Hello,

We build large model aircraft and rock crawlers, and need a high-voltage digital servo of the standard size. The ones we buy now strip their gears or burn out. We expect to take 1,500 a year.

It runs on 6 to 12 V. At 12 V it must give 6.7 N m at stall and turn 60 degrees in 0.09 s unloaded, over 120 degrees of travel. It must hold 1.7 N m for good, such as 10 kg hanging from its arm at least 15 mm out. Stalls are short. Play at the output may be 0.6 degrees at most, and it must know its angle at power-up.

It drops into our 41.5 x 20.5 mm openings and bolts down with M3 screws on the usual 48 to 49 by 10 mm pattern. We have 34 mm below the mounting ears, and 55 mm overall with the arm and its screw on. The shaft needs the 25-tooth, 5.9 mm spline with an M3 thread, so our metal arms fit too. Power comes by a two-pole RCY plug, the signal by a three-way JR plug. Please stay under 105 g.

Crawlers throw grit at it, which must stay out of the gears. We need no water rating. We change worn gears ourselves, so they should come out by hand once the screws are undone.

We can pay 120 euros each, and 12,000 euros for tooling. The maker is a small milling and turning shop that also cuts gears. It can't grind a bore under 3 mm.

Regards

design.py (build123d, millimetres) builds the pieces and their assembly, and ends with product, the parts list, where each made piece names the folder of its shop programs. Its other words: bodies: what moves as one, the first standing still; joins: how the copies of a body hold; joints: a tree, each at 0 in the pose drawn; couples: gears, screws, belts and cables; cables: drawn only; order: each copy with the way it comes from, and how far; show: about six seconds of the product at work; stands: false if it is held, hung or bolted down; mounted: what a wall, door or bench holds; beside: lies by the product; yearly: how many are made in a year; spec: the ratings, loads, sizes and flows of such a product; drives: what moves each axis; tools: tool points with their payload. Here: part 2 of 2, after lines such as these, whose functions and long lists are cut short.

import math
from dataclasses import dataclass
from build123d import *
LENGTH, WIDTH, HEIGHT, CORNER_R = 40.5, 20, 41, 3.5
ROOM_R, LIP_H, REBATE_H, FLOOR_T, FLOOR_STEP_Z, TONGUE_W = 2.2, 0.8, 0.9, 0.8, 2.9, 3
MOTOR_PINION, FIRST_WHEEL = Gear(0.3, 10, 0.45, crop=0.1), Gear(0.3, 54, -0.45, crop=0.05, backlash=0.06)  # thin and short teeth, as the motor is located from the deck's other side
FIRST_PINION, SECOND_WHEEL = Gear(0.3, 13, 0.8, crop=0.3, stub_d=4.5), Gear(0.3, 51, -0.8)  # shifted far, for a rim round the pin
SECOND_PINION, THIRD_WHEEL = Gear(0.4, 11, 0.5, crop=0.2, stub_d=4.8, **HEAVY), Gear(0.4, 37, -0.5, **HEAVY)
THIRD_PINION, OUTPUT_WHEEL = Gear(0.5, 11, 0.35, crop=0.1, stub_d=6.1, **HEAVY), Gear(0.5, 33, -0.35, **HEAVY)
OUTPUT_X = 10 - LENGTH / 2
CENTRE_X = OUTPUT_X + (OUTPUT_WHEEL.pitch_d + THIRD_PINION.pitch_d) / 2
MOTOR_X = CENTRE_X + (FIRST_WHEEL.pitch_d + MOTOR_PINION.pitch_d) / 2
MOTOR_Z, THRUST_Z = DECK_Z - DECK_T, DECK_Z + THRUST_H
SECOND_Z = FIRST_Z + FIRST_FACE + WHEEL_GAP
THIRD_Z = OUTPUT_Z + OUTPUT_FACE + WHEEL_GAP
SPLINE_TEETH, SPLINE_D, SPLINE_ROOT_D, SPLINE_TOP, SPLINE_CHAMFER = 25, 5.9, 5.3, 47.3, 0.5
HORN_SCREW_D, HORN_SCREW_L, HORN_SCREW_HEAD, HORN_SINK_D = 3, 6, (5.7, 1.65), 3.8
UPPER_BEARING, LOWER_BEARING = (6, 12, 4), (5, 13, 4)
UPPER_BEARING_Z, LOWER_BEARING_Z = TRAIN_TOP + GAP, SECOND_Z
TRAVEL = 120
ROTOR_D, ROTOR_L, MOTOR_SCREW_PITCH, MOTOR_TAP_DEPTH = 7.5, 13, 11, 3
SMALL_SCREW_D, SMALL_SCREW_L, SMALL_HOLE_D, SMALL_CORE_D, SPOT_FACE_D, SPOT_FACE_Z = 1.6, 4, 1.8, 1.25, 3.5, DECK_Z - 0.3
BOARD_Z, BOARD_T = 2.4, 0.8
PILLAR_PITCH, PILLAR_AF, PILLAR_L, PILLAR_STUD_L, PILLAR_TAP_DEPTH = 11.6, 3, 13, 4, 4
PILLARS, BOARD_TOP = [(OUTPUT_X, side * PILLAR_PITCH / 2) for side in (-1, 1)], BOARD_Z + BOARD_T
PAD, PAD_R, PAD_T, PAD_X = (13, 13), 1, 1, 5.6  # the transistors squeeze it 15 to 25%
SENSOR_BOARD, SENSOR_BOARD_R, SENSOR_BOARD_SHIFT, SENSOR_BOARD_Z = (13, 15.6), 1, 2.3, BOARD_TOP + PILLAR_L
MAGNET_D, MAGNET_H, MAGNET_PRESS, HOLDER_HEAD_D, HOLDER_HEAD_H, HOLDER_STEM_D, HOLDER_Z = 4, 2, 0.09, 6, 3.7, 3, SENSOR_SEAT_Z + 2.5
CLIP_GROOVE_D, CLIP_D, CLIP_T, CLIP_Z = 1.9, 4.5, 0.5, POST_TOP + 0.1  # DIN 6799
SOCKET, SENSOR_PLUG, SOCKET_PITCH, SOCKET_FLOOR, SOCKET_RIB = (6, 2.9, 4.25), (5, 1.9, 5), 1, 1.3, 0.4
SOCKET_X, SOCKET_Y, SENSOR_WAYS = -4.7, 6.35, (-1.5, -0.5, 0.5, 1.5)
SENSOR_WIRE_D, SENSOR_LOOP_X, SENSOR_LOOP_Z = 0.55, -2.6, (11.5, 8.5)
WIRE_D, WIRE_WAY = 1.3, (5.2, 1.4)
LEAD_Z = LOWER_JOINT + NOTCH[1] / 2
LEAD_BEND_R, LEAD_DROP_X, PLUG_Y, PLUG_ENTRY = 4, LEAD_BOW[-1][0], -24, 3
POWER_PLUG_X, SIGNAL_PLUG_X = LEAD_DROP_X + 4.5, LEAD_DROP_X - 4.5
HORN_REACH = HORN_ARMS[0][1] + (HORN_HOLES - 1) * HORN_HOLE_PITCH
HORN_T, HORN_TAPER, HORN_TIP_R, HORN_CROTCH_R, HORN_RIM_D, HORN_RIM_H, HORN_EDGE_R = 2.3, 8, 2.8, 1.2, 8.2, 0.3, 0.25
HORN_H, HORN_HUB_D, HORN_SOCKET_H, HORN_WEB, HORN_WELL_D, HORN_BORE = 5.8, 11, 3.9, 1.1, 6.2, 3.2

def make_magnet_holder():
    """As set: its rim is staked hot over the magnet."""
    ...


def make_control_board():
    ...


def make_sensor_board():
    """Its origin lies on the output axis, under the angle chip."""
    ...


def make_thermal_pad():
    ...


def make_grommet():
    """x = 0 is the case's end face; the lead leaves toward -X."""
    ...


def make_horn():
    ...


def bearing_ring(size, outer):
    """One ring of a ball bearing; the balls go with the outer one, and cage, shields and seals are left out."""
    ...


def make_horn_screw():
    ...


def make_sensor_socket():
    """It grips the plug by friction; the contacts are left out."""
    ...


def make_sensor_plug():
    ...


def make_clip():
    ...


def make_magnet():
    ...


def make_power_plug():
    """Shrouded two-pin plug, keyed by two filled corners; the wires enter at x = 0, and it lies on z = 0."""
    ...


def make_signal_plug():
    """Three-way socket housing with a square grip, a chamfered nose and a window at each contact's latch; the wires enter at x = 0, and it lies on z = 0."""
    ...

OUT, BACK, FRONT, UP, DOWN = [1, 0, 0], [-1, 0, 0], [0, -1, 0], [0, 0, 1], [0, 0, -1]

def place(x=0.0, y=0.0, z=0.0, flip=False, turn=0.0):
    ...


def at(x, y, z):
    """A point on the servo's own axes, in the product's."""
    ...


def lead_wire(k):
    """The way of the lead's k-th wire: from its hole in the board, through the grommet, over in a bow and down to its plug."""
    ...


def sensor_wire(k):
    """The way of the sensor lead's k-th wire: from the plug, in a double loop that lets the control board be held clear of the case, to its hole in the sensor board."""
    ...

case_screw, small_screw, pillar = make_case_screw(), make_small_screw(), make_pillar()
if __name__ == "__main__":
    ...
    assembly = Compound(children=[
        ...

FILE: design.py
        place(OUTPUT_X, 0, UPPER_BEARING_Z) * bearing_ring(UPPER_BEARING, outer=True),  # Upper bearing outer ring-1
        place(OUTPUT_X, 0, HOLDER_Z) * make_magnet_holder(),  # Magnet holder-1
        place(OUTPUT_X, 0, HOLDER_Z) * make_magnet(),  # Magnet-1
        place(OUTPUT_X, 0, CLIP_Z, turn=90) * make_clip(),  # Clip-1
        place(OUTPUT_X, 0, SENSOR_BOARD_Z) * make_sensor_board(),  # Sensor board-1
        *[place(x, y, BOARD_TOP) * pillar for x, y in PILLARS],  # Pillar
        place(0, 0, BOARD_Z) * make_control_board(),  # Control board-1
        *[place(x, y, BOARD_Z, flip=True) * small_screw for x, y in PILLARS],  # Small screw
        place(SOCKET_X, SOCKET_Y, BOARD_TOP) * make_sensor_socket(),  # Sensor socket-1
        place(SOCKET_X, SOCKET_Y, BOARD_TOP + SOCKET_FLOOR) * make_sensor_plug(),  # Sensor plug-1
        place(PAD_X, 0, FLOOR_T) * make_thermal_pad(),  # Thermal pad-1
        place(-LENGTH / 2, 0, LEAD_Z) * make_grommet(),  # Grommet-1
        Location((POWER_PLUG_X, PLUG_Y, 0), (0, 0, -90)) * make_power_plug(),  # Power plug-1
        Location((SIGNAL_PLUG_X, PLUG_Y, 0), (0, 0, -90)) * make_signal_plug(),  # Signal plug-1
        Location((LEAD_DROP_X, -PLUG_Y, 0)) * make_horn(),  # Horn-1
        Location((LEAD_DROP_X + 12, -PLUG_Y - 12, HORN_SCREW_HEAD[1]), (180, 0, 0)) * make_horn_screw(),  # Horn screw-1
    ])

ALUMINIUM, GEAR_STEEL, PIN_STEEL, BRASS = "aluminium 6061-T6", "case-hardening steel 16MnCr5", "bearing steel 100Cr6", "brass C360"
STRONG_ALUMINIUM, TOUGH_STEEL = "aluminium 7075-T6", "alloy steel 42CrMo4"
MOTOR = "brushless motor 1720, 12 V 20 W, 0.68 ohm, 26000 rpm, 45 mN m at 10.3 A, with three Hall sensors"
UPPER_BALL_BEARING, LOWER_BALL_BEARING = "ball bearing MR126-2RS, rubber-sealed, 6x12x4", "ball bearing 695ZZ, 5x13x4"
STALL_TORQUE, MOTOR_TORQUE = 6.7, 0.045


def made(name, material, finish, **flags):
    return {name: {"folder": name.lower().replace(" ", "_"), "material": material, "finish": finish, **flags}}


def hinge(name, x, z):
    return {"name": name, "type": "hinge", "on": "case", "moves": name, "at": at(x, 0, z), "axis": OUT}


def mesh(fast, slow, pinion_gear, wheel_gear, copies):
    return {"follows": fast, "drive": slow, "ratio": -wheel_gear.teeth / pinion_gear.teeth, "between": copies}


def put(*copies, way=OUT, travel=15):
    return {"put": list(copies), "from": way, "travel": travel}


product = {
    "name": "High-voltage digital servo, 68 kg cm",
    "yearly": 1500,
    "pieces": {
        **made("Gear cover", ALUMINIUM, "black anodised"),
        **made("Middle case", STRONG_ALUMINIUM, "#c4222e anodised"),
        **made("Bottom cover", ALUMINIUM, "black anodised"),
        **made("Output gear", GEAR_STEEL, "steel"),
        **made("Third wheel", GEAR_STEEL, "steel"),
        **made("Third pinion", GEAR_STEEL, "steel"),
        **made("Second wheel", GEAR_STEEL, "steel"),
        **made("Second pinion", GEAR_STEEL, "steel"),
        **made("First wheel", GEAR_STEEL, "steel"),
        **made("First pinion", GEAR_STEEL, "steel"),
        **made("Motor pinion", TOUGH_STEEL, "steel"),
        **made("Centre pin", PIN_STEEL, "steel"),
        **made("Second pin", PIN_STEEL, "steel"),
        **made("Centre bush", BRASS, "brass"),
        **made("Second bush", BRASS, "brass"),
        **made("Magnet holder", "acetal (POM)", "white plastic", set=True),
        **made("Control board", "FR4", "green"),
        **made("Sensor board", "FR4", "green"),
        **made("Thermal pad", "silicone", "light blue rubber"),
        **made("Grommet", "rubber NBR", "black rubber"),
        **made("Horn", STRONG_ALUMINIUM, "black anodised"),
        "Motor": {"bought": MOTOR, "finish": "nickel", "grams": 17.5,
                  "threads": [{"male": False, "d": SMALL_SCREW_D, "pitch": 0.35, "from": [0, y, 0], "to": [0, y, -MOTOR_TAP_DEPTH]} for y in (-MOTOR_SCREW_PITCH / 2, MOTOR_SCREW_PITCH / 2)]},
        "Motor rotor": {"bought": MOTOR, "finish": "steel", "grams": 4.5},
        "Upper bearing inner ring": {"bought": UPPER_BALL_BEARING, "finish": "steel", "grams": 0.55},
        "Upper bearing outer ring": {"bought": UPPER_BALL_BEARING, "finish": "steel", "grams": 1.15},
        "Lower bearing inner ring": {"bought": LOWER_BALL_BEARING, "finish": "steel", "grams": 0.65},
        "Lower bearing outer ring": {"bought": LOWER_BALL_BEARING, "finish": "steel", "grams": 1.65},
        "Magnet": {"bought": "neodymium magnet 4x2, magnetised across its diameter", "finish": "nickel", "grams": 0.19},
        "Pillar": {"bought": "brass standoff M1.6, male and female, 13 long", "finish": "brass", "grams": 0.85,
                   "threads": [{"male": male, "d": SMALL_SCREW_D, "pitch": 0.35, "from": [0, 0, z], "to": [0, 0, z + length]}
                               for male, z, length in ((False, 0, PILLAR_TAP_DEPTH), (True, PILLAR_L, PILLAR_STUD_L))]},
        "Sensor socket": {"bought": "JST SH socket BM04B-SRSS-TB, 4 poles, 1 pitch", "finish": "white plastic", "material": "PA6", "grams": 0.1},
        "Sensor plug": {"bought": "JST SH plug SHR-04V-S, 4 poles, 1 pitch", "finish": "white plastic", "material": "PA6", "grams": 0.05},
        "Clip": {"bought": "DIN6799 1.9"},
        "Case screw": {"bought": "ISO4762 M2x30", "finish": "blackened steel"},
        "Small screw": {"bought": "ISO7045 M1.6x4"},
        "Horn screw": {"bought": "ISO7380 M3x6"},
        "Power plug": {"bought": "JST RCY plug, 2 poles, 2.5 pitch", "finish": "red plastic", "material": "PA6", "grams": 0.5},
        "Signal plug": {"bought": "JR servo plug, 3 ways, 2.54 pitch", "finish": "black plastic", "material": "PA6", "grams": 0.4},
    },
    "bodies": {
        "case": ["Middle case-1"],
        "output": ["Output gear-1", "Lower bearing outer ring-1", "Upper bearing inner ring-1", "Magnet holder-1", "Magnet-1", "Clip-1"],
        "third gear": ["Third wheel-1", "Third pinion-1"],
        "second gear": ["Second wheel-1", "Second pinion-1"],
        "first gear": ["First wheel-1", "First pinion-1"],
        "rotor": ["Motor rotor-1", "Motor pinion-1"],
    },
    "joins": [
        # Each pinion's stub is left soft, so its teeth give as it is pressed into the hard wheel
        *[[f"{stage} pinion-1", f"{stage} wheel-1", "press"] for stage in ("First", "Second", "Third")],
        ["Motor pinion-1", "Motor rotor-1", "press"],  # flush with the shaft's end, against an anvil under its tail
        ["Centre pin-1", "Middle case-1", "press"],
        ["Second pin-1", "Middle case-1", "press"],
        # The bushes are pressed to a gauge from the joint face, which sets the gears' end float; the ball that then sizes their bores is left out
        ["Centre bush-1", "Gear cover-1", "press"],
        ["Second bush-1", "Gear cover-1", "press"],
        ["Upper bearing outer ring-1", "Gear cover-1", "press"],
        ["Lower bearing outer ring-1", "Output gear-1", "press"],
        ["Magnet holder-1", "Output gear-1", "press"],
        ["Magnet-1", "Magnet holder-1", "stake"],
        ["Control board-1", "Motor-1", "solder"],  # once the board is screwed to its pillars, so the pins carry no strain
        ["Sensor socket-1", "Control board-1", "solder"],
        ["Sensor plug-1", "Sensor socket-1", "press"],
        ["Thermal pad-1", "Bottom cover-1", "glue"],  # it sticks by its own tacky face
    ],
    "joints": [
        # The range is the controller's; turned by hand, the output gear's rib meets the cover at 90 degrees each way
        {**hinge("output", OUTPUT_X, UPPER_BEARING_Z), "range": [-TRAVEL / 2, TRAVEL / 2]},
        hinge("third gear", CENTRE_X, THIRD_Z),
        hinge("second gear", MOTOR_X, THIRD_Z),
        hinge("first gear", CENTRE_X, SECOND_Z),
        hinge("rotor", MOTOR_X, MOTOR_Z),
    ],
    "couples": [
        mesh("third gear", "output", THIRD_PINION, OUTPUT_WHEEL, ["Third pinion-1", "Output gear-1"]),
        mesh("second gear", "third gear", SECOND_PINION, THIRD_WHEEL, ["Second pinion-1", "Third wheel-1"]),
        mesh("first gear", "second gear", FIRST_PINION, SECOND_WHEEL, ["First pinion-1", "Second wheel-1"]),
        mesh("rotor", "first gear", MOTOR_PINION, FIRST_WHEEL, ["Motor pinion-1", "First wheel-1"]),
    ],
    # 45 mN m x 214 x 70% gives 6.7 N m at stall, a quarter of it for good; 26000 rpm / 214 gives 60 degrees in 0.082 s, and the speed below is the 0.09 s asked for
    "drives": [{"joint": "output", "by": ["Motor-1", "Motor rotor-1"], "rated": 1.7, "peak": STALL_TORQUE, "speed": 667, "brake": False}],
    "tools": [{"on": "Output gear-1", "at": at(OUTPUT_X, -HORN_REACH, SPLINE_TOP - HORN_SOCKET_H + HORN_H - HORN_T / 2), "payload_kg": 10}],
    # VBAT: 6 to 12 V from the keyed power plug, by the red and black wires to the control board; at 12 V it draws 6 A at stall and 0.4 A holding the lasting load
    # +3V3: the control board's regulator, 25 mA, for the controller, the current amplifier, the Hall sensors and the angle chip
    # Motor: three half bridges on the control board, each with a push-pull gate driver, by its three phase pins; Hall sensors: three inputs, by five pins
    # Current: shunt and amplifier give 0.1 V an ampere, and a comparator opens the lower transistors at 10.3 A; there is no fuse
    # Overload: after 0.6 s of stall the limit falls to the lasting 2.6 A, and the supply's r.m.s. current is always kept to the plug's 3 A
    # Heat: a thermistor lies against the motor's can; the controller lowers the current from 60 C and cuts the drive at 75 C
    # Angle chip: 14 bits over I2C, by the four-wire sensor lead; the last test stores neutral in the controller, so the magnet may sit at any angle
    # Command pulse, 2.5 to 5 V: the orange and brown wires from the signal plug
    # There is no brake and no stop button: the servo stops when its supply is cut
    # The grommet grips the lead; the bead of silicone that backs it up at the board is not drawn
    "cables": [
        *[{"d": WIRE_D, "finish": f"{colour} plastic", "through": lead_wire(k)} for k, colour in enumerate(("black", "red", "orange", "brown"))],
        *[{"d": SENSOR_WIRE_D, "finish": f"{colour} plastic", "through": sensor_wire(k)} for k, colour in enumerate(("white", "yellow", "black", "red"))],
    ],
    # Every screw goes in with thread-locking compound, the gears with grease, and motor and thermistor with thermal paste; none is drawn
    "order": [
        {"put": ["Middle case-1"]},
        put("Centre pin-1", "Second pin-1"),
        {"group": "motor", "steps": [{"put": ["Motor-1", "Motor rotor-1"]}, put("Motor pinion-1")]},
        put("@motor", way=BACK, travel=25),
        put("Small screw-1", "Small screw-2"),
        {"group": "magnet", "steps": [{"put": ["Magnet holder-1"]}, put("Magnet-1", way=BACK)]},
        put("@magnet", way=BACK, travel=30),
        put("Clip-1", way=FRONT),
        {"group": "first", "steps": [{"put": ["First wheel-1"]}, put("First pinion-1")]},
        put("@first"),
        {"group": "second", "steps": [{"put": ["Second wheel-1"]}, put("Second pinion-1")]},
        put("@second"),
        {"group": "shaft", "steps": [{"put": ["Output gear-1"]}, put("Lower bearing inner ring-1", "Lower bearing outer ring-1", way=BACK)]},
        put("@shaft"),
        {"group": "third", "steps": [{"put": ["Third pinion-1"]}, put("Third wheel-1")]},
        put("@third", travel=20),
        {"group": "cover", "steps": [{"put": ["Gear cover-1"]}, put("Centre bush-1", "Second bush-1", way=BACK), put("Upper bearing inner ring-1", "Upper bearing outer ring-1", way=BACK)]},
        put("@cover", travel=20),
        put("Sensor board-1", way=BACK, travel=25),
        put("Pillar-1", "Pillar-2", way=BACK, travel=25),
        put("Grommet-1", way=BACK),
        {"group": "board", "steps": [{"put": ["Control board-1"]}, put("Sensor socket-1"), put("Sensor plug-1")]},
        put("@board", way=BACK),
        put("Small screw-3", "Small screw-4", way=BACK),
        {"group": "bottom", "steps": [{"put": ["Bottom cover-1"]}, put("Thermal pad-1")]},
        put("@bottom", way=BACK),
        put(*[f"Case screw-{k}" for k in range(1, 5)], way=BACK, travel=35),
        put("Power plug-1", "Signal plug-1", way=FRONT),
        put("Horn-1", "Horn screw-1", way=UP),
    ],
    "show": [
        {"move": {"output": TRAVEL / 2}, "seconds": 1},
        {"move": {"output": -TRAVEL / 2}, "seconds": 2},
        {"move": {"output": TRAVEL / 4}, "seconds": 1.2},
        {"move": {"output": -TRAVEL / 4}, "seconds": 1},
        {"move": {"output": 0}, "seconds": 0.8},
    ],
    "stands": False,
    # Only the ears are bolted down; the horn and its screw lie loose on the bench until they are fitted at neutral
    "mounted": ["Gear cover-1", "Horn-1", "Horn screw-1"],
    "beside": ["Horn-1", "Horn screw-1"],
    "spec": {
        "grams": 91,
        "volts": 12,
        "loads": [{"joint": "output", "newton_metres": STALL_TORQUE}],
        "work": [{"drive": "rotor", "by": "motor", "out": "output", "travel": TRAVEL, "newtons": 1000 * STALL_TORQUE, "rated": 1000 * MOTOR_TORQUE}],
        "mates": [["Output gear-1", "M3"]],
    },
}
